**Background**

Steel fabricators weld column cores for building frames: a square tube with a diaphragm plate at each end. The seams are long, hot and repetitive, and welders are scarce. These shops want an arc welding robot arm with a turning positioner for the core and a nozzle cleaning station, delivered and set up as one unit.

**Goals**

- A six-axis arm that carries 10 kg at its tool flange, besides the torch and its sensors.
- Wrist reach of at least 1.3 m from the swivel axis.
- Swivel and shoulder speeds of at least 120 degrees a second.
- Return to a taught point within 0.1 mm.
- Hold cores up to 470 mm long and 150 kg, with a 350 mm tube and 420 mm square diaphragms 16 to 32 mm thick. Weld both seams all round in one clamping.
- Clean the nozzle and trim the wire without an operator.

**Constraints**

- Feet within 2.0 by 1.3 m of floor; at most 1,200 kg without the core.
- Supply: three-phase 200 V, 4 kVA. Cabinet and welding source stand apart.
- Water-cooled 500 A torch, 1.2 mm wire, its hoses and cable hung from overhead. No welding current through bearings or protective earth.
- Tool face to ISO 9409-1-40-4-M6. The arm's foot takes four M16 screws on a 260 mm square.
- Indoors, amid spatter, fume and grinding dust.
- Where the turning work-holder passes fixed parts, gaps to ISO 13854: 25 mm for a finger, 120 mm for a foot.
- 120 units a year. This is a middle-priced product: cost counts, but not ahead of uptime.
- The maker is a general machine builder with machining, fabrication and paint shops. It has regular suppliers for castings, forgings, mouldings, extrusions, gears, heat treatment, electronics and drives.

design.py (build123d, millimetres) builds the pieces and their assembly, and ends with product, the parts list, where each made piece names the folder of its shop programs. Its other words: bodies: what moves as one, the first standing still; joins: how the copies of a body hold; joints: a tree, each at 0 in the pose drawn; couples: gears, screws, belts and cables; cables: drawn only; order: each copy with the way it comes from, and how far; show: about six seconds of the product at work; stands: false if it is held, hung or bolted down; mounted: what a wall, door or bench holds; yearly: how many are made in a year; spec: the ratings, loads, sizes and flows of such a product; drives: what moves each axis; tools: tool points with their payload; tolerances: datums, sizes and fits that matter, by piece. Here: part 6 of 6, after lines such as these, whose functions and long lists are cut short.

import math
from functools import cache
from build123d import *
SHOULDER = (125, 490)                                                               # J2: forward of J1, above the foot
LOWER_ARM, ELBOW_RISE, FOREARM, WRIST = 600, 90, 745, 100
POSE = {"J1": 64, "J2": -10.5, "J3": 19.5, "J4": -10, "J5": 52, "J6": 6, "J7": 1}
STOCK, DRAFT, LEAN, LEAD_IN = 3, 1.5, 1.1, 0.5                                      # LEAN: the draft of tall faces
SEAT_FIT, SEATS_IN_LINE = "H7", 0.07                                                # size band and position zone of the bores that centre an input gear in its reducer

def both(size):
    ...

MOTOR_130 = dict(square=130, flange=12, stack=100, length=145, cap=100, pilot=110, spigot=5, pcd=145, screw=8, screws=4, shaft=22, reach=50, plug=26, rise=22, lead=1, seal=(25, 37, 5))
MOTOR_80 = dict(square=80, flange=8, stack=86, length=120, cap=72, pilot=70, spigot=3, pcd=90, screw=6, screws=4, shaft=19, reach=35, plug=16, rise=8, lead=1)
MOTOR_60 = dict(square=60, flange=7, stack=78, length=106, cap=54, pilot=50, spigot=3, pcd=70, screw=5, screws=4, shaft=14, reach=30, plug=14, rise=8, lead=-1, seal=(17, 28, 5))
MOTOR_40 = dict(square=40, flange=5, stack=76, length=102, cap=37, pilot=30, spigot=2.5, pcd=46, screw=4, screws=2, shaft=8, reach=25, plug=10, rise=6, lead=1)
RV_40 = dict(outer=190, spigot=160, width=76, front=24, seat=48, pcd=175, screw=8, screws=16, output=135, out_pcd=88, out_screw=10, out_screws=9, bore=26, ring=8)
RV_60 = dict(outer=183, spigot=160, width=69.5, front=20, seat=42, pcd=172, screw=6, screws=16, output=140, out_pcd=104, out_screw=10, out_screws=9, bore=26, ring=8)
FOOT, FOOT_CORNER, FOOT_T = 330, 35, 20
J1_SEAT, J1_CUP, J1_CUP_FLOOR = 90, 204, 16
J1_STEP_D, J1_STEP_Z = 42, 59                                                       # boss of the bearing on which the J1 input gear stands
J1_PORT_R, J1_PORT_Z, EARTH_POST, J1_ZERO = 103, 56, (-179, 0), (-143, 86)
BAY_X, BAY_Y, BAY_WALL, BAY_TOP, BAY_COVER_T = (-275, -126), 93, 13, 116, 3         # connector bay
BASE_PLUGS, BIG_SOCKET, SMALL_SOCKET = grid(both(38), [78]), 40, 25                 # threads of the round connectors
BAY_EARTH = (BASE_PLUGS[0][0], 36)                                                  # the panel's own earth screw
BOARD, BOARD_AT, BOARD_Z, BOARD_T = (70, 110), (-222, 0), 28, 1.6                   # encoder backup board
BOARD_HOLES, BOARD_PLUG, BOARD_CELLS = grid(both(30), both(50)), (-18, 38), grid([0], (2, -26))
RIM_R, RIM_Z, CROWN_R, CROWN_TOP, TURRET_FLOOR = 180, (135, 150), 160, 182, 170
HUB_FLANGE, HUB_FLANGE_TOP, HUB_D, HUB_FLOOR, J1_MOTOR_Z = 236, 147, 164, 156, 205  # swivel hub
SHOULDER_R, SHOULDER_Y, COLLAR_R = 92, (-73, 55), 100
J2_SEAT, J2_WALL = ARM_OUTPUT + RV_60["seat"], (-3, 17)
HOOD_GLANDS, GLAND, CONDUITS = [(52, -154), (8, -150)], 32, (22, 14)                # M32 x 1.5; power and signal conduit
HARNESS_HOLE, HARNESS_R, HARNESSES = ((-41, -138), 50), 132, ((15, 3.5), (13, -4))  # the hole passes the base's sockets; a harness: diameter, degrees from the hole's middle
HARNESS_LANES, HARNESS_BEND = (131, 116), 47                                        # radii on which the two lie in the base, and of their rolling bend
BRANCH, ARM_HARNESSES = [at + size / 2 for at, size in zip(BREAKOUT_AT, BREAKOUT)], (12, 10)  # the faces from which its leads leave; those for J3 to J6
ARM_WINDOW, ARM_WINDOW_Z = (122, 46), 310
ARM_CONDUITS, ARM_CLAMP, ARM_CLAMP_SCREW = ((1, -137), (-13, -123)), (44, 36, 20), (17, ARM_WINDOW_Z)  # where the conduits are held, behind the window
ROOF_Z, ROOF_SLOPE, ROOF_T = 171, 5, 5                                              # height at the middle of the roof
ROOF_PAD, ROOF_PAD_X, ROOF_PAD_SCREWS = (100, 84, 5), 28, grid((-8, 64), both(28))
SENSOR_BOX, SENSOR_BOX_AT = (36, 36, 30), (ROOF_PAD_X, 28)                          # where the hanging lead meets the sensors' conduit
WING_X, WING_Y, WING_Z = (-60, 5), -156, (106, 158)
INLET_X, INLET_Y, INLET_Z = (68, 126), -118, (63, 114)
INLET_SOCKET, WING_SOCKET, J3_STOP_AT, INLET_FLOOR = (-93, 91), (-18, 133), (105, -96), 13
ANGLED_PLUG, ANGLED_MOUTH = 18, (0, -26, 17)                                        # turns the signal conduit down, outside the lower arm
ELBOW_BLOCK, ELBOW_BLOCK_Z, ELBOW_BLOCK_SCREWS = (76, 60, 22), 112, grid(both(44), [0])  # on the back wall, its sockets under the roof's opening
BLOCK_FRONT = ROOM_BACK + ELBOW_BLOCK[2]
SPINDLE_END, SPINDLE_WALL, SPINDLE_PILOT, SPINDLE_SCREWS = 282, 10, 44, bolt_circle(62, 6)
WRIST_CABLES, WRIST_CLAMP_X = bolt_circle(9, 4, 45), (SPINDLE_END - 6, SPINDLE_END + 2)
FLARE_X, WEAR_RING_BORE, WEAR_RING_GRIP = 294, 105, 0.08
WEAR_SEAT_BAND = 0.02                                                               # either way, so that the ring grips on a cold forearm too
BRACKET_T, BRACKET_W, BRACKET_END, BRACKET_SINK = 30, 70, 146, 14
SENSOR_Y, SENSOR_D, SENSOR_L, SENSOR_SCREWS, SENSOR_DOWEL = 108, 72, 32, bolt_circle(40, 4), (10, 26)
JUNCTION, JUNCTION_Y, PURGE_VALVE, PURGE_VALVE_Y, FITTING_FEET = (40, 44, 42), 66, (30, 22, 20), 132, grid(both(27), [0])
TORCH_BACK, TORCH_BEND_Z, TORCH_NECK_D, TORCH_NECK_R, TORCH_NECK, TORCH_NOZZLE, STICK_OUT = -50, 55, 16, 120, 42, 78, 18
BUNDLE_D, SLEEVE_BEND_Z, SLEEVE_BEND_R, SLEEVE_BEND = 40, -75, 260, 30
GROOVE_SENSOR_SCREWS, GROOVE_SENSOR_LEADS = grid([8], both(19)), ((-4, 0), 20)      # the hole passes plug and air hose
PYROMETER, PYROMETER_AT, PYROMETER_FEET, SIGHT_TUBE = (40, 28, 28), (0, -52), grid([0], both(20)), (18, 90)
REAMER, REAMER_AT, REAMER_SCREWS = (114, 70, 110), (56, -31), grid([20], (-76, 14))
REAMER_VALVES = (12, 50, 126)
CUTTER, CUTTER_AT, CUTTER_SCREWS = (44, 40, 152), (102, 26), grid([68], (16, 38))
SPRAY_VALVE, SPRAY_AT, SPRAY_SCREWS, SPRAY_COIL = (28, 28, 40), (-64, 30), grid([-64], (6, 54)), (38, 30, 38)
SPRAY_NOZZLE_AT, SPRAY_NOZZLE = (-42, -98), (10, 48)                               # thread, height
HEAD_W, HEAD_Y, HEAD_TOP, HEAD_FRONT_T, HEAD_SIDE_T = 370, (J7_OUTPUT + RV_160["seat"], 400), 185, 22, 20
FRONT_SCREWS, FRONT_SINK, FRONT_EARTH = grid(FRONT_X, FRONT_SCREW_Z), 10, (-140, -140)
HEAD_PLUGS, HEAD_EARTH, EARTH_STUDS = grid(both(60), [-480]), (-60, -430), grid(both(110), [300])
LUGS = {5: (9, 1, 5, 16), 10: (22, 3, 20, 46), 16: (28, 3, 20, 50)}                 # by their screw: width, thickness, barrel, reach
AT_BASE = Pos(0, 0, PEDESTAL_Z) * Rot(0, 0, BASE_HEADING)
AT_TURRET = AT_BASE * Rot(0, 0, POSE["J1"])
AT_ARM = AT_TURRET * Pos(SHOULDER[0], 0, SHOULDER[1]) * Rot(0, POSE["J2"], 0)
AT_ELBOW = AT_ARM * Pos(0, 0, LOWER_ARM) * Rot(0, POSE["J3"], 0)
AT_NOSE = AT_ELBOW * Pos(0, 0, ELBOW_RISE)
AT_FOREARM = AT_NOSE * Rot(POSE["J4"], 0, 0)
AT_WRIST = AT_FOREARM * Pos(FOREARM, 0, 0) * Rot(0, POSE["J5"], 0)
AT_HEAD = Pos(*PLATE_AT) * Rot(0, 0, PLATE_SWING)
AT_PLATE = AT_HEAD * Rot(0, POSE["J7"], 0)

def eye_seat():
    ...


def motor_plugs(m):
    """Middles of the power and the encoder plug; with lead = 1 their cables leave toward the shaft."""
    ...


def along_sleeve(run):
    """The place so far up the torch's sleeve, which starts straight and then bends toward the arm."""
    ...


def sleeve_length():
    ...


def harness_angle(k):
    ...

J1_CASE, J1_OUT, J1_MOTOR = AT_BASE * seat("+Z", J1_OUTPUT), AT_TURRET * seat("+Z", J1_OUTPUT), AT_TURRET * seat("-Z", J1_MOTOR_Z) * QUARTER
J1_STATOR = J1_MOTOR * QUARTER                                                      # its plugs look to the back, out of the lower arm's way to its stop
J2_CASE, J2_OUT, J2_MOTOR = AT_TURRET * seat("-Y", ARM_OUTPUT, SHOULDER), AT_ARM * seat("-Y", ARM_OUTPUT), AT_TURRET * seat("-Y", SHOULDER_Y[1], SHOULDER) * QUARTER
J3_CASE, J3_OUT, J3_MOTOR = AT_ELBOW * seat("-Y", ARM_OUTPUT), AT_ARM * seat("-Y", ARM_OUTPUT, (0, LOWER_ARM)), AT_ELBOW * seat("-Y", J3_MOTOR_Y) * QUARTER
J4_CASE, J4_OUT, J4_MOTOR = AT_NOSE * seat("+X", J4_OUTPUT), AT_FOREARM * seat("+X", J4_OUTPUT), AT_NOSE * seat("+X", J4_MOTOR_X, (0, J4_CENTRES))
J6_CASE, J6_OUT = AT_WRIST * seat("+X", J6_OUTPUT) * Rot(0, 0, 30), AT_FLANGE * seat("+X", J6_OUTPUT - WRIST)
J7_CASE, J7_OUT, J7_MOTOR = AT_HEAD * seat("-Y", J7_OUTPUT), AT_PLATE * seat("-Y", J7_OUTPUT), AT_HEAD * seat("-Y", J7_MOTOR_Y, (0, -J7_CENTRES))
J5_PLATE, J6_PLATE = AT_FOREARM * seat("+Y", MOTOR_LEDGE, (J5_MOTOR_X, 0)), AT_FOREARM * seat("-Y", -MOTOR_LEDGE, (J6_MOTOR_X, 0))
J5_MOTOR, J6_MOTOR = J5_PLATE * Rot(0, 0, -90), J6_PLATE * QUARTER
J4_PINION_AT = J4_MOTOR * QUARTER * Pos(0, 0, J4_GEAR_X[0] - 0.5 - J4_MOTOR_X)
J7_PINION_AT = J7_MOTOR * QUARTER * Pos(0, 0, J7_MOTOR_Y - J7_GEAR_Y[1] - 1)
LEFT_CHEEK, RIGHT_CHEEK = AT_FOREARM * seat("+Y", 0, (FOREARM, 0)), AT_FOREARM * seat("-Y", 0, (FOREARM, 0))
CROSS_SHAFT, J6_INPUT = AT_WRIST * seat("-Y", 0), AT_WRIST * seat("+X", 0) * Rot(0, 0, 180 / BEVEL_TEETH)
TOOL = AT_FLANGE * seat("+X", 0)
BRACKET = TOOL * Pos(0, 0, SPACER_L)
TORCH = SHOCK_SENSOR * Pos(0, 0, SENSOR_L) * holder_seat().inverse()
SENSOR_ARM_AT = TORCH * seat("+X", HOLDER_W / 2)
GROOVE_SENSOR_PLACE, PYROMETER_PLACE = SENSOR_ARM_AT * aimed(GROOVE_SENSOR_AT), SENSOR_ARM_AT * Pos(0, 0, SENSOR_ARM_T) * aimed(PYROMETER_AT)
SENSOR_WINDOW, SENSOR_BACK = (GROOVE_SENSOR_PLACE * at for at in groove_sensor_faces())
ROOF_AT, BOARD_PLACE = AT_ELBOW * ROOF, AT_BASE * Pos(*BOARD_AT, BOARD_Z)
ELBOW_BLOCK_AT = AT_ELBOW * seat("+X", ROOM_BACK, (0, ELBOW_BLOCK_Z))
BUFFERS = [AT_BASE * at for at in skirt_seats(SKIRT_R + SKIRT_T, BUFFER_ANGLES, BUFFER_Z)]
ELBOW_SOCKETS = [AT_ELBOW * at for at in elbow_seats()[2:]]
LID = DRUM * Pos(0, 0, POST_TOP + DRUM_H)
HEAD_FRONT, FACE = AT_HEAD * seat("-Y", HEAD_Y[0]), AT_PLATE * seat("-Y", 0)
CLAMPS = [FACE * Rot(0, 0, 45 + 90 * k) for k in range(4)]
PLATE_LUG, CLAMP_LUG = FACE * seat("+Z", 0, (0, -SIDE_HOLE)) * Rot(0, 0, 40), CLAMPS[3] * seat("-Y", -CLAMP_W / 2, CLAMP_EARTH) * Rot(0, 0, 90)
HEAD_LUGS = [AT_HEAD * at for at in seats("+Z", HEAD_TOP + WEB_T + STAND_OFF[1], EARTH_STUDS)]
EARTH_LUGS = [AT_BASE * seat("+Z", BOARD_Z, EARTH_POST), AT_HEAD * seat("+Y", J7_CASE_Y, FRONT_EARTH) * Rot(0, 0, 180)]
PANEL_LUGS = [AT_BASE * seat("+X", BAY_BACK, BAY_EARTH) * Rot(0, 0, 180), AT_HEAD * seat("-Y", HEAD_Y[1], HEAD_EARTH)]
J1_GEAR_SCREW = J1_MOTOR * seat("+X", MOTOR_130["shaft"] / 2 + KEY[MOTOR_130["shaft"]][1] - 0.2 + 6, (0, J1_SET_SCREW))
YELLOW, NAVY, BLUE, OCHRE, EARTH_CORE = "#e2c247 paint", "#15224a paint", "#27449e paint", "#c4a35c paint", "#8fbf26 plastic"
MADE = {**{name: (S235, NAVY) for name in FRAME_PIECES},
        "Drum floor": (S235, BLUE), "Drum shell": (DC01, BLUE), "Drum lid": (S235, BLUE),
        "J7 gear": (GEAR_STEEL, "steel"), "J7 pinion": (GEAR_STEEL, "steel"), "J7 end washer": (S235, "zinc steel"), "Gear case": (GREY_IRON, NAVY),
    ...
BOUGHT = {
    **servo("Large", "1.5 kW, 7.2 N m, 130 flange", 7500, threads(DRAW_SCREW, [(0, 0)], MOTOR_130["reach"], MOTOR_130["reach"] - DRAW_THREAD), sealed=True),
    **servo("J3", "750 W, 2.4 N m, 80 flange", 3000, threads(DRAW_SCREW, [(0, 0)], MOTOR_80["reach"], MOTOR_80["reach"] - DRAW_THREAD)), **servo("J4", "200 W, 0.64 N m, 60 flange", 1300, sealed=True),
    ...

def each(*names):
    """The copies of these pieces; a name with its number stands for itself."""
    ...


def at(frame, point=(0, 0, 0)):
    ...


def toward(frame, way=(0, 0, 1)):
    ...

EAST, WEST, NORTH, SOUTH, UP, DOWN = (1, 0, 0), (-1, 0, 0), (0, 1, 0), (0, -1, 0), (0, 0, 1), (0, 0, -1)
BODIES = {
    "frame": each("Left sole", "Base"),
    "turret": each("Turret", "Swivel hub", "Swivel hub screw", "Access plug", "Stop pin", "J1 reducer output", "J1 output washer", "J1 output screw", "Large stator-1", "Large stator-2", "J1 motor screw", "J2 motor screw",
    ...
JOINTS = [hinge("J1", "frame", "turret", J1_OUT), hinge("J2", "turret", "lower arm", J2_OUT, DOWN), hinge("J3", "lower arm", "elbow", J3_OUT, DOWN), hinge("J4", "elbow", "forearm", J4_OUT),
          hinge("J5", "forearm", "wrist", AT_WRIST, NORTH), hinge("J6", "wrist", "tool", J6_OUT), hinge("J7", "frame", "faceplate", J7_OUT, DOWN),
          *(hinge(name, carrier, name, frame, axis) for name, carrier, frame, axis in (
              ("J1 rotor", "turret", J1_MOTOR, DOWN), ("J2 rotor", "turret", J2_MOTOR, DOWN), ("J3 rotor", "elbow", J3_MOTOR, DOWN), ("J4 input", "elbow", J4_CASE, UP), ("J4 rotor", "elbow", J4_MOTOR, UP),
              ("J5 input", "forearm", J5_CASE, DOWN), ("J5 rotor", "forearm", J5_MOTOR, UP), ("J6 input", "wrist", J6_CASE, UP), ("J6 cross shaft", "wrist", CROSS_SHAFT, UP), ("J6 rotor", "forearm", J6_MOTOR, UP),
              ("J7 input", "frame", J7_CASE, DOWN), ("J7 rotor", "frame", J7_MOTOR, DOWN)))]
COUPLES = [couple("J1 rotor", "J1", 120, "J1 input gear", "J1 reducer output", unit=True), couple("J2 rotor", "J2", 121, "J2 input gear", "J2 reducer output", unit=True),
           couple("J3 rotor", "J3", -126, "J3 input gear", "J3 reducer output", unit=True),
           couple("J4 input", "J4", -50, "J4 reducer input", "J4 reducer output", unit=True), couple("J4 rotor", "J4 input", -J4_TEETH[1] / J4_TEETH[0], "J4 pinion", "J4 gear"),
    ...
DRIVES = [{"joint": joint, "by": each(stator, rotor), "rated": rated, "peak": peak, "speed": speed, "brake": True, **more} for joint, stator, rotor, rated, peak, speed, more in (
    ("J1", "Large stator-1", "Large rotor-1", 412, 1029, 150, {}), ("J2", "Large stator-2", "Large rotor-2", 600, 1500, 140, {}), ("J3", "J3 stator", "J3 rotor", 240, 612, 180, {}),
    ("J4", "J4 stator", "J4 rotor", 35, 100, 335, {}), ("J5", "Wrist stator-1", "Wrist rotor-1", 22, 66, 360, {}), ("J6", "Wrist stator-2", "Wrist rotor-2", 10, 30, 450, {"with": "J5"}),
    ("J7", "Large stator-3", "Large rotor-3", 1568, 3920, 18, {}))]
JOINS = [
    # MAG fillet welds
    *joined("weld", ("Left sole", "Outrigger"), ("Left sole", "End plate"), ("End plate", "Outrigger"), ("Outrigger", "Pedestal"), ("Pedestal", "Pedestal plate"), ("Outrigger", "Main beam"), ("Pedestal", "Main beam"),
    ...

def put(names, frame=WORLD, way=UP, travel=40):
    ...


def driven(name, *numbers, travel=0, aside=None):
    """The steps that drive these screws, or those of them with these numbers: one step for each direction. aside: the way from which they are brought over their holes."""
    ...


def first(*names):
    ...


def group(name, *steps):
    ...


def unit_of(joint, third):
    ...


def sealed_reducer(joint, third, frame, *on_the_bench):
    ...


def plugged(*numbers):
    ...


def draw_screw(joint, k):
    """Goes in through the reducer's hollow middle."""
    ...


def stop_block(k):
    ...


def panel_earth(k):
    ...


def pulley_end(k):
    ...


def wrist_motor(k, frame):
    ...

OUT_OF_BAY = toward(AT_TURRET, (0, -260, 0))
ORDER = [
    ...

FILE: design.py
    group("J7 motor", first("Large stator-3", "Large rotor-3", "Large oil seal-3"), put("J7 pinion", J7_MOTOR, UP, 50), put("J7 set screw", J7_PINION_AT, NORTH, 12)), put("@J7 motor", J7_MOTOR, DOWN, 240), *driven("J7 motor screw"),
    group("head cover", first("Head cover"), put(["Small socket-1", "Small socket-2"], AT_HEAD, NORTH), put("Small socket nut", AT_HEAD, SOUTH), *panel_earth(2)), put("@head cover", AT_HEAD, NORTH), *driven("Head cover screw"),
    put("Brush pad", J7_CASE), put("Earth brush", J7_CASE), put("Brush sleeve", J7_CASE), *driven("Brush screw"), put("Stud insulator"), put("Return lug"), *driven("Earth stud", 1, 2),
    put("Hub insulator", J7_CASE), put("Faceplate hub", J7_CASE, UP, 60), put("Hub sleeve", J7_CASE), put("J7 output washer", J7_CASE), *driven("J7 output screw"),
    group("faceplate", first("Faceplate"), put("Clamp body", FACE), put("Clamp back", FACE, DOWN), *driven("Clamp screw"), put("Clamp vee", FACE), *driven("Vee screw"), put("Plate lug", PLATE_LUG), *driven("Plate stud"),
          put("Clamp lug", CLAMP_LUG), *driven("Earth stud", 3)), put("@faceplate", FACE), *driven("Faceplate screw"),
    # the base, the turret and the lower arm
    put("Foot dowel"), put("Base"), put("Foot washer"), *driven("Foot screw"), put("Backup board", travel=100), *driven("Board screw"),
    put("Earth terminal-1", travel=100), *driven("Earth screw", 1), *plugged(1), put("Stop bar", travel=120), *driven("Stop bar screw"),
    group("bay cover", first("Bay cover"), put("Base socket", AT_BASE, WEST), put("Base socket nut", AT_BASE, EAST), *panel_earth(1)), put("@bay cover", travel=120), *driven("Bay screw"),
    *(step for k, numbers in ((1, (3, 4)), (2, (1, 2))) for step in (group(f"skirt {k}", first(f"Skirt-{k}"), *(step for n in numbers for step in (
        put(f"Skirt buffer-{n}", BUFFERS[n - 1]), *driven("Buffer screw", n), put(f"Buffer nut-{n}", BUFFERS[n - 1], DOWN, 12)))), put(f"@skirt {k}", travel=120))),
    *driven("Skirt screw"), *sealed_reducer("J1", "input gear", J1_CASE, put(["Step bearing inner", "Step bearing outer"], way=DOWN)),
    group("turret", first("Turret"), put("Swivel hub", way=DOWN, travel=80), *driven("Swivel hub screw"), *plugged(2), put("Stop pin", way=DOWN), put("Eye bolt", AT_TURRET * eye_seat())), put("@turret", travel=80),
    {"put": each("J1 output washer"), "path": [[0, 0, 60], OUT_OF_BAY]}, *driven("J1 output screw", travel=90, aside=OUT_OF_BAY), put("Large shaft seal-1", travel=60),
    {"put": each("Large stator-1", "Large rotor-1", "Large oil seal-1"), "path": [[0, 0, 56], OUT_OF_BAY]},
    *driven("J1 motor screw", 1, 2, travel=110, aside=toward(AT_TURRET, (-300, 0, 0))), *driven("J1 motor screw", 3, 4, travel=116, aside=toward(AT_TURRET, (55, -260, 0))),
    put("J1 set screw", J1_GEAR_SCREW, UP, 80), put("Access plug", J1_GEAR_SCREW, UP, 12),
    put("Harness grommet", travel=10), put("Harness breakout"), *driven("Breakout screw"),
    put("Cable hood", travel=70), *driven("Hood screw"), put("Hood grommet", AT_TURRET, NORTH, 10), put(["Power gland", "Signal gland"]),
    *stop_block(1), *stop_block(2),
    *sealed_reducer("J2", "input gear", J2_CASE), put("Large shaft seal-2", J2_MOTOR, DOWN, 60), put(["Large stator-2", "Large rotor-2", "Large oil seal-2"], J2_MOTOR, DOWN, 60), *driven("J2 motor screw"), *draw_screw("J2", 1),
    group("guard", first("Guard lug"), put("Guard hoop-1", AT_TURRET, NORTH), put("Guard post"), put("Guard hoop-2", AT_TURRET, NORTH)), put("@guard", AT_TURRET, NORTH, 170), *driven("Guard screw", travel=170),
    put("Lower arm", J2_OUT), put("J2 output washer", J2_OUT, UP, 70), *driven("J2 output screw"), put("Conduit clamp", J2_OUT, UP, 80), *driven("Conduit clamp screw"),
    # the forearm with the wrist and the J4 drive, on the bench
    group("forearm", first("Forearm"), put("Wear ring", J4_OUT, DOWN),
          group("spindle", first("J4 spindle"), put(["J4 bearing inner", "J4 bearing outer"], J4_OUT), put("Guard tube", J4_OUT, DOWN, 60), put("Wrist cable clamp", J4_OUT, UP, 12)), put("@spindle", J4_OUT, DOWN), *driven("Spindle screw"),
          put(unit_of("J4", "reducer input"), J4_OUT, DOWN, 110), *driven("J4 output screw"),
          group("J4 housing", first("J4 housing"), put("J4 seal", J4_OUT), put("J4 dowel", J4_OUT, DOWN)), put("@J4 housing", J4_OUT, DOWN, 170), *driven("J4 case screw"), put("J4 gear", J4_OUT, DOWN, 50), *driven("J4 gear screw"),
          group("J4 motor", first("J4 stator", "J4 rotor", "J4 oil seal"), put("J4 pinion", J4_MOTOR), put("J4 set screw", J4_PINION_AT, NORTH, 12), put("J4 motor plate", J4_MOTOR), *driven("J4 motor screw"), put("Tube seal", J4_MOTOR)),
          put("@J4 motor", J4_MOTOR, DOWN), *driven("J4 plate screw"),
          put("Wrist housing", AT_WRIST, EAST, 100), put(unit_of("J5", "reducer input"), LEFT_CHEEK, UP, 50), *driven("Cheek screw", *range(1, 7)), *driven("J5 output screw"),
          group("trunnion", first("Wrist trunnion"), put(["Wrist bearing inner", "Wrist bearing outer"], RIGHT_CHEEK, DOWN), put(["Shaft bearing inner-1", "Shaft bearing outer-1"], RIGHT_CHEEK, DOWN),
                group("cross shaft", first("Cross shaft"), put("Mitre shim", CROSS_SHAFT, DOWN, 15), put("Shaft key-1", CROSS_SHAFT, EAST, 4), put("Mitre gear-1", CROSS_SHAFT, DOWN, 20),
                      put("Mitre set screw-1", CROSS_SHAFT, NORTH, 8)), put("@cross shaft", RIGHT_CHEEK, DOWN, 70),
                put("Bearing spacer", RIGHT_CHEEK, UP, 50), put(["Shaft bearing inner-2", "Shaft bearing outer-2"], RIGHT_CHEEK), put("Shaft key-2", CROSS_SHAFT, EAST, 8)),
          put("@trunnion", RIGHT_CHEEK, UP, 60), *driven("Cheek screw", *range(7, 13)),
          group("J6 reducer", first(*unit_of("J6", "reducer input")), put("Mitre gear-2", J6_CASE, DOWN, 20), put("Mitre set screw-2", J6_INPUT, NORTH, 8)), put("@J6 reducer", J6_CASE, UP, 60), *driven("J6 case screw"),
          group("flange", first("Tool flange"), put("Flange dowel-1", TOOL)), put("@flange", TOOL), *driven("J6 output screw"),
          *wrist_motor(1, J5_PLATE), put("Pulley-2", LEFT_CHEEK), put("J5 belt", LEFT_CHEEK), *pulley_end(1), *pulley_end(2), put("Belt cover-1", LEFT_CHEEK),
          *wrist_motor(2, J6_PLATE), put("Pulley-4", RIGHT_CHEEK), put("J6 belt", RIGHT_CHEEK), *pulley_end(3), *pulley_end(4), put("Belt cover-2", RIGHT_CHEEK), *driven("Cover screw")),
    # the elbow
    group("elbow", first("Elbow housing"), *sealed_reducer("J3", "input gear", J3_CASE), put("J3 shaft seal", J3_MOTOR, DOWN, 90), put(["J3 stator", "J3 rotor"], J3_MOTOR, DOWN, 110), *driven("J3 motor screw"), *draw_screw("J3", 2),
          put("Motor cup", J3_MOTOR, DOWN, 70), *driven("Cup screw"), put("Small socket-3", ELBOW_SOCKETS[0], UP, 16), put("Angled socket", ELBOW_SOCKETS[1], UP, 16), *stop_block(3), *stop_block(4),
          put("Elbow plug block", ELBOW_BLOCK_AT, UP, 210), *driven("Elbow block screw", travel=210)),
    put("@elbow", J3_OUT, DOWN, 70), put("J3 output washer", J3_OUT, UP, 70), *driven("J3 output screw"), *plugged(3, 4, 5, 6), put("@forearm", J4_OUT, UP, 125),
    *driven("J4 housing screw", 1, 2, travel=50, aside=toward(AT_NOSE, (0, -250, 0))), *driven("J4 housing screw", 3, 4, travel=50, aside=toward(AT_NOSE, (0, 250, 0))),
    group("roof", first("Roof cover"), put("Roof pad", ROOF_AT), *driven("Roof pad screw"),
          put("Sensor box", ROOF_AT), *driven("Sensor box screw")), put("@roof", ROOF_AT, UP, 50), *driven("Roof screw"),
    # the torch, then the work
    group("bracket", first("Torch bracket"), put("Flange dowel-2", BRACKET, DOWN), put("Bracket dowel-1", BRACKET),
          group("holder", first("Torch holder"), put("Bracket dowel-2", BRACKET, DOWN), put("Shock sensor", BRACKET, DOWN), *driven("Holder screw", travel=50)), put("@holder", BRACKET), *driven("Sensor screw"),
          put(["Tool junction", "Purge valve"], BRACKET, DOWN), *driven("Fitting screw")),
    put("Flange spacer", TOOL, UP, 10), put("@bracket", TOOL), *driven("Bracket screw"),
    group("neck", first("Torch"), put("Insulating bush", TORCH, DOWN, 90), put("Torch pin", TORCH, SOUTH, 20)), put("@neck", TORCH, UP, 90), *driven("Pinch screw"), put(["Torch sleeve", "Sleeve strap"], TORCH, DOWN, 50),
    group("sensors", first("Sensor arm"), put(["Groove sensor", "Spatter glass"], SENSOR_ARM_AT, DOWN), *driven("Groove sensor screw"), put("Sensor guard", SENSOR_BACK, DOWN, 55), *driven("Sensor guard screw"),
          put("Pyrometer", SENSOR_ARM_AT), *driven("Pyrometer screw")), put("@sensors", SENSOR_ARM_AT, UP, 70), *driven("Sensor arm screw"),
    {"put": each("Column core"), "path": [toward(FACE, (0, 0, 40)), toward(FACE, (700, 0, 0))]},
    *(step for k, clamp in enumerate(CLAMPS, 1) for step in (group(f"jaw {k}", first(f"Clamp jaw-{k}"), put(f"Clamp toe-{k}", FACE, DOWN), *driven("Toe screw", 2 * k - 1, 2 * k)),
                                                             {"put": [f"@jaw {k}"], "path": [toward(clamp, (0, 0, 10)), toward(clamp, (60, 0, 0))]})),
    put("Heel screw", FACE), put("Jaw washer", FACE), *driven("Jaw screw"),
]


FRAMES = {"frame": AT_BASE, "turret": AT_TURRET, "lower arm": AT_ARM, "elbow": AT_ELBOW, "forearm": AT_FOREARM, "tool": BRACKET, "faceplate": AT_PLATE}
JUNCTION_FRONT = JUNCTION_Y + JUNCTION[1] / 2


def via(body, *points, frame=None):
    return [(body, ((frame or FRAMES[body]) * Pos(*point)).position) for point in points]


def cable(d, *runs, finish="black rubber"):
    """Runs from the first point to the last, and rounds the corners between as widely as their legs allow."""
    bodies, corners = zip(*(corner for run in runs for corner in run))
    ways = [(b - a).normalized() for a, b in zip(corners, corners[1:])]
    turns = [0, *(math.tan(math.radians(a.get_angle(b)) / 2) for a, b in zip(ways, ways[1:])), 0]
    radii = [(b - a).length / max(p + q, 1e-6) for a, b, p, q in zip(corners, corners[1:], turns, turns[1:])]
    through = [(bodies[0], corners[0], ways[0])]
    for k in range(1, len(ways)):
        leg = min(radii[k - 1], radii[k], 12 * d) * turns[k]
        through += [(bodies[k], corners[k] - ways[k - 1] * leg, ways[k - 1]), (bodies[k], corners[k] + ways[k] * leg, ways[k])]
    through.append((bodies[-1], corners[-1], ways[-1]))
    kept = [spot for spot, after in zip(through, through[1:]) if (after[1] - spot[1]).length > d / 2 or spot is through[0]] + through[-1:]
    kept = kept[:1] + [spot for spot in kept[1:] if (spot[1] - kept[0][1]).length > d / 2]
    return {"d": d, "finish": finish, "through": [[body, [round(v, 2) for v in point], [round(v, 4) for v in way]] for body, point, way in kept]}


def plug(body, frame, m, which, side=UP):
    """The mouth of a motor's power (0) or encoder (1) plug, on that side of it."""
    return via(body, Vector(motor_plugs(m)[which]) + Vector(side) * (m["rise"] / 2 if side[0] else m["plug"] * (0.6 if side[2] else 0.5)), frame=frame)


def round_j1(r, z, *angles):
    return [(r * math.cos(math.radians(a)), r * math.sin(math.radians(a)), z) for a in angles]


def j1_loop(socket, inlet):
    """Lies on the floor of the base, turns back over itself and rises through the turret's rim; the bend rolls along as J1 turns."""
    low, hole, r = FOOT_T + 8, harness_angle(socket), HARNESS_LANES[socket] / math.cos(math.radians(12))
    return cable(HARNESSES[socket][0], via("frame", (BAY_X[0] + 4, *BASE_PLUGS[socket]), *inlet, *round_j1(r, low, *range(-116, 5, 24), 38), *round_j1(r, low + 2 * HARNESS_BEND, 38, 4)),
                 via("turret", *round_j1(HARNESS_R + 4 - 10 * socket, 86 - 16 * socket, hole), *round_j1(HARNESS_R, RIM_Z[1], hole)))


def in_lug(body, frame, screw, run):
    """The mouth of a straight cable lug, and the point so far before it."""
    _, _, barrel, reach = LUGS[screw]
    return via(body, (0, -reach - run, barrel / 2), (0, -reach, barrel / 2), frame=frame)


def in_angled_lug(body, frame, screw, height):
    """The point so high over the barrel of an angled lug, and its mouth."""
    half = LUGS[screw][3] / 2
    return via(body, (0, -half, height), (0, -half, half), frame=frame)


def in_arm_clamp(k):
    return [(*ARM_CONDUITS[k], ARM_WINDOW_Z + dz) for dz in (-130, 100)]


def wrist_cable(k, frame, which, side, *last):
    """One of the four that pass through the guard tube of J4, and twist in it."""
    y, z = WRIST_CABLES[k]
    return cable(5, via("elbow", *((x, 3 * y, ELBOW_BLOCK_Z + 3 * z) for x in (BLOCK_FRONT, z - 14)), (z + 6, 2 * y, ELBOW_RISE + z), (100, y, ELBOW_RISE + z)),
                 via("forearm", (WRIST_CLAMP_X[0] - 10, y, z), (FLARE_X + 50, y, z), (430, last[0][1], 12 + z), (490, last[0][1], 23), *last), plug("forearm", frame, MOTOR_40, which, side))


# Electrics. The cabinet and the welding source stand apart; their cables end at the sockets of base and headstock, the reamer's plug and the earth studs.
# Rails: 200 V three-phase, 4 kVA, through a 20 A breaker and two contactors to the 280 V link of seven servo drives; 24 V 5 A, fused, for brakes, valves and sensors;
#        5 V 1 A for the encoders, from the drives; 3.4 V from two 3.6 V lithium-thionyl cells on the backup board, through diodes and a fuse; 500 A, 40 V from the welding source.
# Drives, rated / peak current, with the section of their cores: J1, J2 and J7 9 / 26 A on 1.5 mm2; J3 4.4 / 13 A on 0.75 mm2; J4 1.6 / 5 A, J5 and J6 0.9 / 2.8 A on 0.3 mm2.
# Each drive guards its motor with an electronic overload relay, and reads the thermal protector in its winding.
# The protective earth has a screw of its own on a bare machined face of the base and of the headstock, and a core to each motor's frame;
# each connector panel has one too, on a land that is masked from the paint, with a serrated washer.
# The J1 harnesses run in one piece from the base's sockets, through their potted branch, to the plugs of J1, J2 and the elbow; the elbow's plugs are put on once the conduits are threaded.
# Each brake (24 V, 0.3 to 0.8 A) has its relay in the cabinet and two cores in its motor's power cable. Each encoder has 5 V and an RS-485 pair to its drive;
# those of the arm have the board's 3.4 V (alarm at 3.1), that of J7 a battery at its drive.
# Groove sensor (24 V 0.3 A, Ethernet), pyrometer (24 V, 4 to 20 mA) and purge valve (24 V 2 W) reach the cabinet's inputs and outputs by the junction block and the sensors' conduit.
# The stop buttons of pendant, cabinet and gate, and the shock sensor, lie in two channels that open both contactors, drop the brakes and stop arc and wire.
# The welding current comes through the torch bundle and returns by clamp, earth lead, faceplate, hub, the two brushes and the earth studs.
# Cup and sleeves insulate the hub from the reducer, pads and stand-offs the brushes and studs from the headstock: none of it reaches bearings, frame or protective earth.
CABLES = [
    # base: power and signal harness, lead of the backup board, protective earth
    j1_loop(0, [(-215, -38, 78), (-122, -58, 72)]),
    j1_loop(1, [(-235, 38, 78), (-182, -24, 78), (-108, -44, 76)]),
    cable(3, via("frame", *((BOARD_AT[0] + BOARD_PLUG[0], BOARD_PLUG[1], z) for z in (BOARD_Z + BOARD_T, 66)), (BAY_X[0] + 4, BOARD_PLUG[1], 66))),
    cable(4, via("frame", (BAY_X[0] + 4, BASE_PLUGS[0][0] - 12, 70), (-215, -62, 70), (EARTH_POST[0], -62, 52)), in_lug("frame", EARTH_LUGS[0], 5, 26), finish=EARTH_CORE),
    cable(3, via("frame", (BAY_X[0] + 4, BAY_EARTH[0], 66), (-252, BAY_EARTH[0], 66)), in_angled_lug("frame", PANEL_LUGS[0], 5, 28), finish=EARTH_CORE),
    # J1 and J2: power with brake, encoder
    cable(8, via("turret", (BRANCH[0], -138, 184), (6, -138, 184), (4, -94, 202), (-50, -72, 236), (-82, -18, 236)), plug("turret", J1_STATOR, MOTOR_130, 0)),
    cable(6, via("turret", (BRANCH[0], -132, 193), (-4, -127, 193), (-5, -94, 200), (-52, -82, 222), (-98, -20, 224), (-76, 15.6, 250)), plug("turret", J1_STATOR, MOTOR_130, 1)),
    cable(9, via("turret", (-47, BRANCH[1], 192), (-49, -90, 200), (-84, -70, 262), (-148, -58, 335), (-91, -56, 450), (-20, -20, 665), (109.4, 139.4, 690)), plug("turret", J2_MOTOR, MOTOR_130, 0, EAST)),
    cable(7, via("turret", (-56, BRANCH[1], 192), (-57, -90, 200), (-93, -70, 258), (-158, -58, 335), (-99, -56, 452), (-28, -20, 674), (140.6, 180.4, 700)), plug("turret", J2_MOTOR, MOTOR_130, 1, EAST)),
    # the arm's share of the harnesses, which runs on in two conduits through the lower arm to the elbow, and its leads to the plug block
    *(cable(d, via("turret", (BRANCH[0], y, 159), (*gland, z), (*gland, 205))) for d, y, z, gland in zip(ARM_HARNESSES, (-164, -148), (159, 166), HOOD_GLANDS)),
    cable(CONDUITS[0], via("turret", (*HOOD_GLANDS[0], 205), (*HOOD_GLANDS[0], 300)), via("lower arm", (-42, -186, -50), (0, -154, 80), *in_arm_clamp(0), (*ARM_CONDUITS[0], 474), (-9, -200, 530), (-90, -222, 614)),
          via("elbow", (-72, -200, 88), (-4, *INLET_SOCKET), (INLET_X[0] - 24, *INLET_SOCKET))),
    cable(CONDUITS[1], via("turret", (*HOOD_GLANDS[1], 205), (*HOOD_GLANDS[1], 300)), via("lower arm", (-70, -172, -50), (-16, -134, 70), *in_arm_clamp(1), (-12, -123, 505), (14, -182, 570)),
          via("elbow", *((0, ANGLED_MOUTH[1] - run, ANGLED_MOUTH[2]) for run in (22, 0)), frame=ELBOW_SOCKETS[1])),
    cable(ARM_HARNESSES[0], via("elbow", (INLET_X[0] + 12, *INLET_SOCKET), (112, -88, 91), (112, -18, 91), (BLOCK_FRONT, -26, 96))),
    cable(ARM_HARNESSES[1], via("elbow", (WING_SOCKET[0], WING_Y + 12, WING_SOCKET[1]), (-18, -90, 133), (11, -18, 131), (BLOCK_FRONT, -18, 131))),
    # J3 and J4; those of J4 are bowed, to be unplugged
    cable(7, via("elbow", (BLOCK_FRONT, 30, 104), (9.6, 44, 104), (9.6, 44, 44)), plug("elbow", J3_MOTOR, MOTOR_80, 0)),
    cable(5, via("elbow", (BLOCK_FRONT, 30, 90), (-9.6, 44, 90), (-9.6, 44, 44)), plug("elbow", J3_MOTOR, MOTOR_80, 1)),
    cable(6, via("elbow", (BLOCK_FRONT, 30, 120), (-18, 30, 120), (12, 54, 122), (42, 34, 127)), plug("elbow", J4_MOTOR, MOTOR_60, 0, DOWN)),
    cable(5, via("elbow", (BLOCK_FRONT, 30, 134), (-22, 30, 134), (0, 52, 140), (22, 34, 144)), plug("elbow", J4_MOTOR, MOTOR_60, 1, DOWN)),
    # J6 and J5
    wrist_cable(0, J6_MOTOR, 1, UP, (549, 4, 23)), wrist_cable(1, J6_MOTOR, 0, UP, (561, -8, 23)),
    wrist_cable(3, J5_MOTOR, 0, SOUTH, (560, -16, 23)), wrist_cable(2, J5_MOTOR, 1, SOUTH, (545, -22, 23), (585, -38, 23)),
    # J7
    *(cable(d, via("frame", (x, HEAD_Y[1] - 9, z), (x, y, z), (76, y, -220), frame=AT_HEAD), plug("frame", J7_MOTOR, MOTOR_130, which, SOUTH))
      for which, d, y, (x, z) in ((0, 9, 306.4, HEAD_PLUGS[0]), (1, 7, 347.4, HEAD_PLUGS[1]))),
    cable(3, via("frame", *((HEAD_EARTH[0], HEAD_Y[1] - back, HEAD_PLUGS[0][1] + 9) for back in (9, 34)), frame=AT_HEAD), in_angled_lug("frame", PANEL_LUGS[1], 5, 34), finish=EARTH_CORE),
    cable(4, via("frame", *((HEAD_EARTH[0], y, HEAD_PLUGS[0][1] - 9) for y in (HEAD_Y[1] - 9, HEAD_Y[1] - 60)), (FRONT_EARTH[0], 186, -178), frame=AT_HEAD),
          in_lug("frame", EARTH_LUGS[1], 5, 18), finish=EARTH_CORE),
    # the way of the welding current: clamp to faceplate, brushes to the earth studs
    cable(20, in_lug("faceplate", CLAMP_LUG, 10, 25)[::-1], via("faceplate", (220, -52, -446), (125, -24, -535)), in_lug("faceplate", PLATE_LUG, 16, 30)),
    *(cable(16, via("frame", (side * 133, 72, 133), (side * 185, 72, 185), (side * 160, 110, 275), frame=AT_HEAD), in_lug("frame", lug, 10, 60)) for side, lug in zip(both(1), HEAD_LUGS)),
    # air from the reamer's valves to both ends of the cutter's cylinder; the spray valve's lead, and its hose to the nozzle
    *(cable(6, via("frame", (REAMER_AT[0] - REAMER[0] / 2 - 4 - REAMER_VALVES[0], REAMER_AT[1] - 17, high), (-60, REAMER_AT[1] - 17, high), (-60, CUTTER_AT[1], high), (CUTTER_AT[0] - CUTTER[0] / 2, CUTTER_AT[1], high), frame=LID))
      for high in (116, 96)),
    cable(6, via("frame", (REAMER_AT[0] - REAMER[0] / 2 - 4 - REAMER_VALVES[0], REAMER_AT[1] + 17, 60), (SPRAY_AT[0], REAMER_AT[1] + 17, 60), (SPRAY_AT[0], SPRAY_AT[1] - SPRAY_COIL[1] / 2, 60), frame=LID)),
    cable(4, via("frame", (SPRAY_AT[0] + SPRAY_VALVE[0] / 2, SPRAY_AT[1], 16), (-30, SPRAY_AT[1], 16), (-30, -30, 16), (SPRAY_NOZZLE_AT[0], -70, 16), (SPRAY_NOZZLE_AT[0], SPRAY_NOZZLE_AT[1] + 6, 16), frame=LID)),
    # from overhead: the torch bundle with wire, gas, water and current; the sensors' cable by way of the elbow.
    cable(BUNDLE_D, via("tool", (0, 0, TORCH_BACK), (0, 0, SLEEVE_BEND_Z), (0, 0, SLEEVE_BEND_Z - SLEEVE_BEND_R * math.tan(math.radians(SLEEVE_BEND / 2))), frame=TORCH),
          via("tool", (0, 0, 0), (0, 0, -55), frame=TORCH * along_sleeve(sleeve_length())), via("frame", (800, 0, 204), (600, 0, 228), (390, 0, 288), (170, 0, 385), (14, 0, 550), frame=AT_NOSE), finish="#b9b49c fabric"),
    cable(26, via("elbow", (*SENSOR_BOX_AT, ROOF_T + ROOF_PAD[2] + SENSOR_BOX[2]), (*SENSOR_BOX_AT, 100), frame=ROOF_AT), via("frame", (175, 40, 250), (228, 40, 380), (232, 40, 560), frame=AT_NOSE), finish="#b9b49c fabric"),
    cable(18, via("elbow", (ROOF_PAD_X, SENSOR_BOX_AT[1] + SENSOR_BOX[1] / 2, 25), (ROOF_PAD_X, 130, 25), frame=ROOF_AT), via("frame", (230, 130, 20), (350, 130, 150), (530, 130, 135), (720, 150, -20), frame=AT_NOSE),
          via("tool", (150, JUNCTION_Y, -21), (JUNCTION[0] / 2, JUNCTION_Y, -21))),
    # from the junction block: the leads of shock sensor, purge valve, pyrometer and groove sensor, and the air to the valve and on to the groove sensor's glass
    cable(4, via("tool", (-12, JUNCTION_FRONT, -14), (-12, SENSOR_Y, -14), (-56, SENSOR_Y, -14), (-56, SENSOR_Y, BRACKET_T + 6), (-SENSOR_D / 2, SENSOR_Y, BRACKET_T + 6))),
    cable(4, via("tool", (-10, JUNCTION_FRONT, -27), (-10, 102, -27), (-10, 102, -76), (0, PURGE_VALVE_Y, -76), (0, PURGE_VALVE_Y, -PURGE_VALVE[2] - 27))),
    cable(6, via("tool", (2, JUNCTION_FRONT, -12), (2, PURGE_VALVE_Y - PURGE_VALVE[1] / 2, -12)), finish="white plastic"),
    cable(4, via("tool", (12, JUNCTION_FRONT, -18), (12, 104, -18), (51, 112, -18)), via("tool", *((-PYROMETER[0] / 2 - run, 0, PYROMETER[2] / 2) for run in (24, 0)), frame=PYROMETER_PLACE)),

    cable(6, via("tool", (10, JUNCTION_FRONT, -28), (10, 106, -28), (63, 130, -50)), via("tool", *((GROOVE_SENSOR_LEADS[0][0] - 4, 0, z) for z in (32, 0)), frame=GROOVE_SENSOR_PLACE)),
    cable(6, via("tool", (0, PURGE_VALVE_Y + PURGE_VALVE[1] / 2, -12), (0, 168, -12), (14, 168, -66), (72, 178, -66)), via("tool", *((GROOVE_SENSOR_LEADS[0][0] + 4, 0, z) for z in (46, 0)), frame=GROOVE_SENSOR_PLACE), finish="white plastic"),
]


def arm_at(*angles, **more):
    return {**{f"J{k + 1}": angle for k, angle in enumerate(angles)}, **more}


ON_SEAM = [(-7, -0.9, 5.9, -15.4, -12.4, -9.4), (-6.8, -1.1, 5, -15.3, -11.3, -9.3), (-6.5, -1.4, 2.7, -15.3, -8.9, -9.1), (-6.8, -1.1, 5, -15.3, -11.3, -9.3)]
LIFTED, OVER_REAMER, IN_REAMER = (-1, -1, -6, -15, 0, -9), (22.4, -55.4, 20.3, 11, 26.1, -7.5), (22.4, -60.1, 27.6, 11, 23.5, -7.5)
SHOW = [{"move": arm_at(*ON_SEAM[0], J7=-POSE["J7"]), "seconds": 0.6},
        *({"move": arm_at(*ON_SEAM[k % 4], J7=22.5 * k - POSE["J7"]), "seconds": 0.2, "steady": True} for k in range(1, 17)),
        *({"move": arm_at(*angles), "seconds": seconds} for angles, seconds in ((LIFTED, 0.3), ((0, -40, 12, 0, 15, 0), 0.5), (OVER_REAMER, 0.5), (IN_REAMER, 0.4), (OVER_REAMER, 0.3), ((0, -40, 12, 0, 15, 0), 0.4), ((0,) * 6, 0.5)))]

# Milled seats that are gauged on the machine, and brought to size by the cutter's radius offset.
J2_BORE = [SHOULDER[0] + RV_60["spigot"] / 2, (J2_SEAT + J2_WALL[0]) / 2, SHOULDER[1]]
TOLERANCES = {
    "Base": {"features": [{"at": [0, RV_40["spigot"] / 2, (J1_STEP_Z + J1_SEAT) / 2], "size": SEAT_FIT}]},
    "Turret": {"datums": [[SHOULDER[0] + RV_60["outer"] / 2, J2_SEAT, SHOULDER[1]], J2_BORE, [0, HUB_FLANGE / 2 - STOCK, HUB_FLANGE_TOP]],
               "features": [{"at": J2_BORE, "size": SEAT_FIT},
                            {"at": [SHOULDER[0] + MOTOR_130["pilot"] / 2, (J2_WALL[1] + SHOULDER_Y[1]) / 2, SHOULDER[1]], "size": SEAT_FIT, "position": SEATS_IN_LINE}]},
    "Forearm": {"features": [{"at": [(SPINDLE_END + FLARE_X) / 2, (WEAR_RING_BORE + WEAR_RING_GRIP) / 2, 0], "size": list(both(WEAR_SEAT_BAND))}]},
}

product = {
    "name": "Arc welding cell: six-axis arm with faceplate positioner",
    "yearly": 120,
    "pieces": {**{name: {"folder": name.lower().replace(" ", "_"), "material": material, "finish": finish} for name, (material, finish) in MADE.items()}, **BOUGHT},
    "bodies": BODIES, "joins": JOINS, "joints": JOINTS, "couples": COUPLES, "drives": DRIVES,
    "tools": [{"on": "Tool flange-1", "at": at(TOOL), "payload_kg": 10}],
    "cables": CABLES, "order": ORDER, "show": SHOW, "tolerances": TOLERANCES,
    # The soles are levelled on their bolts, and anchored to the floor through their twelve 22 mm holes.
    "stands": False, "mounted": each("Left sole", "Right sole"),
    "spec": {"grams": 1200000, "volts": 200, "watts": 4000, "mates": [["Tool flange-1", "PCD 40"], ["Base-1", "holes 260"]]},
}
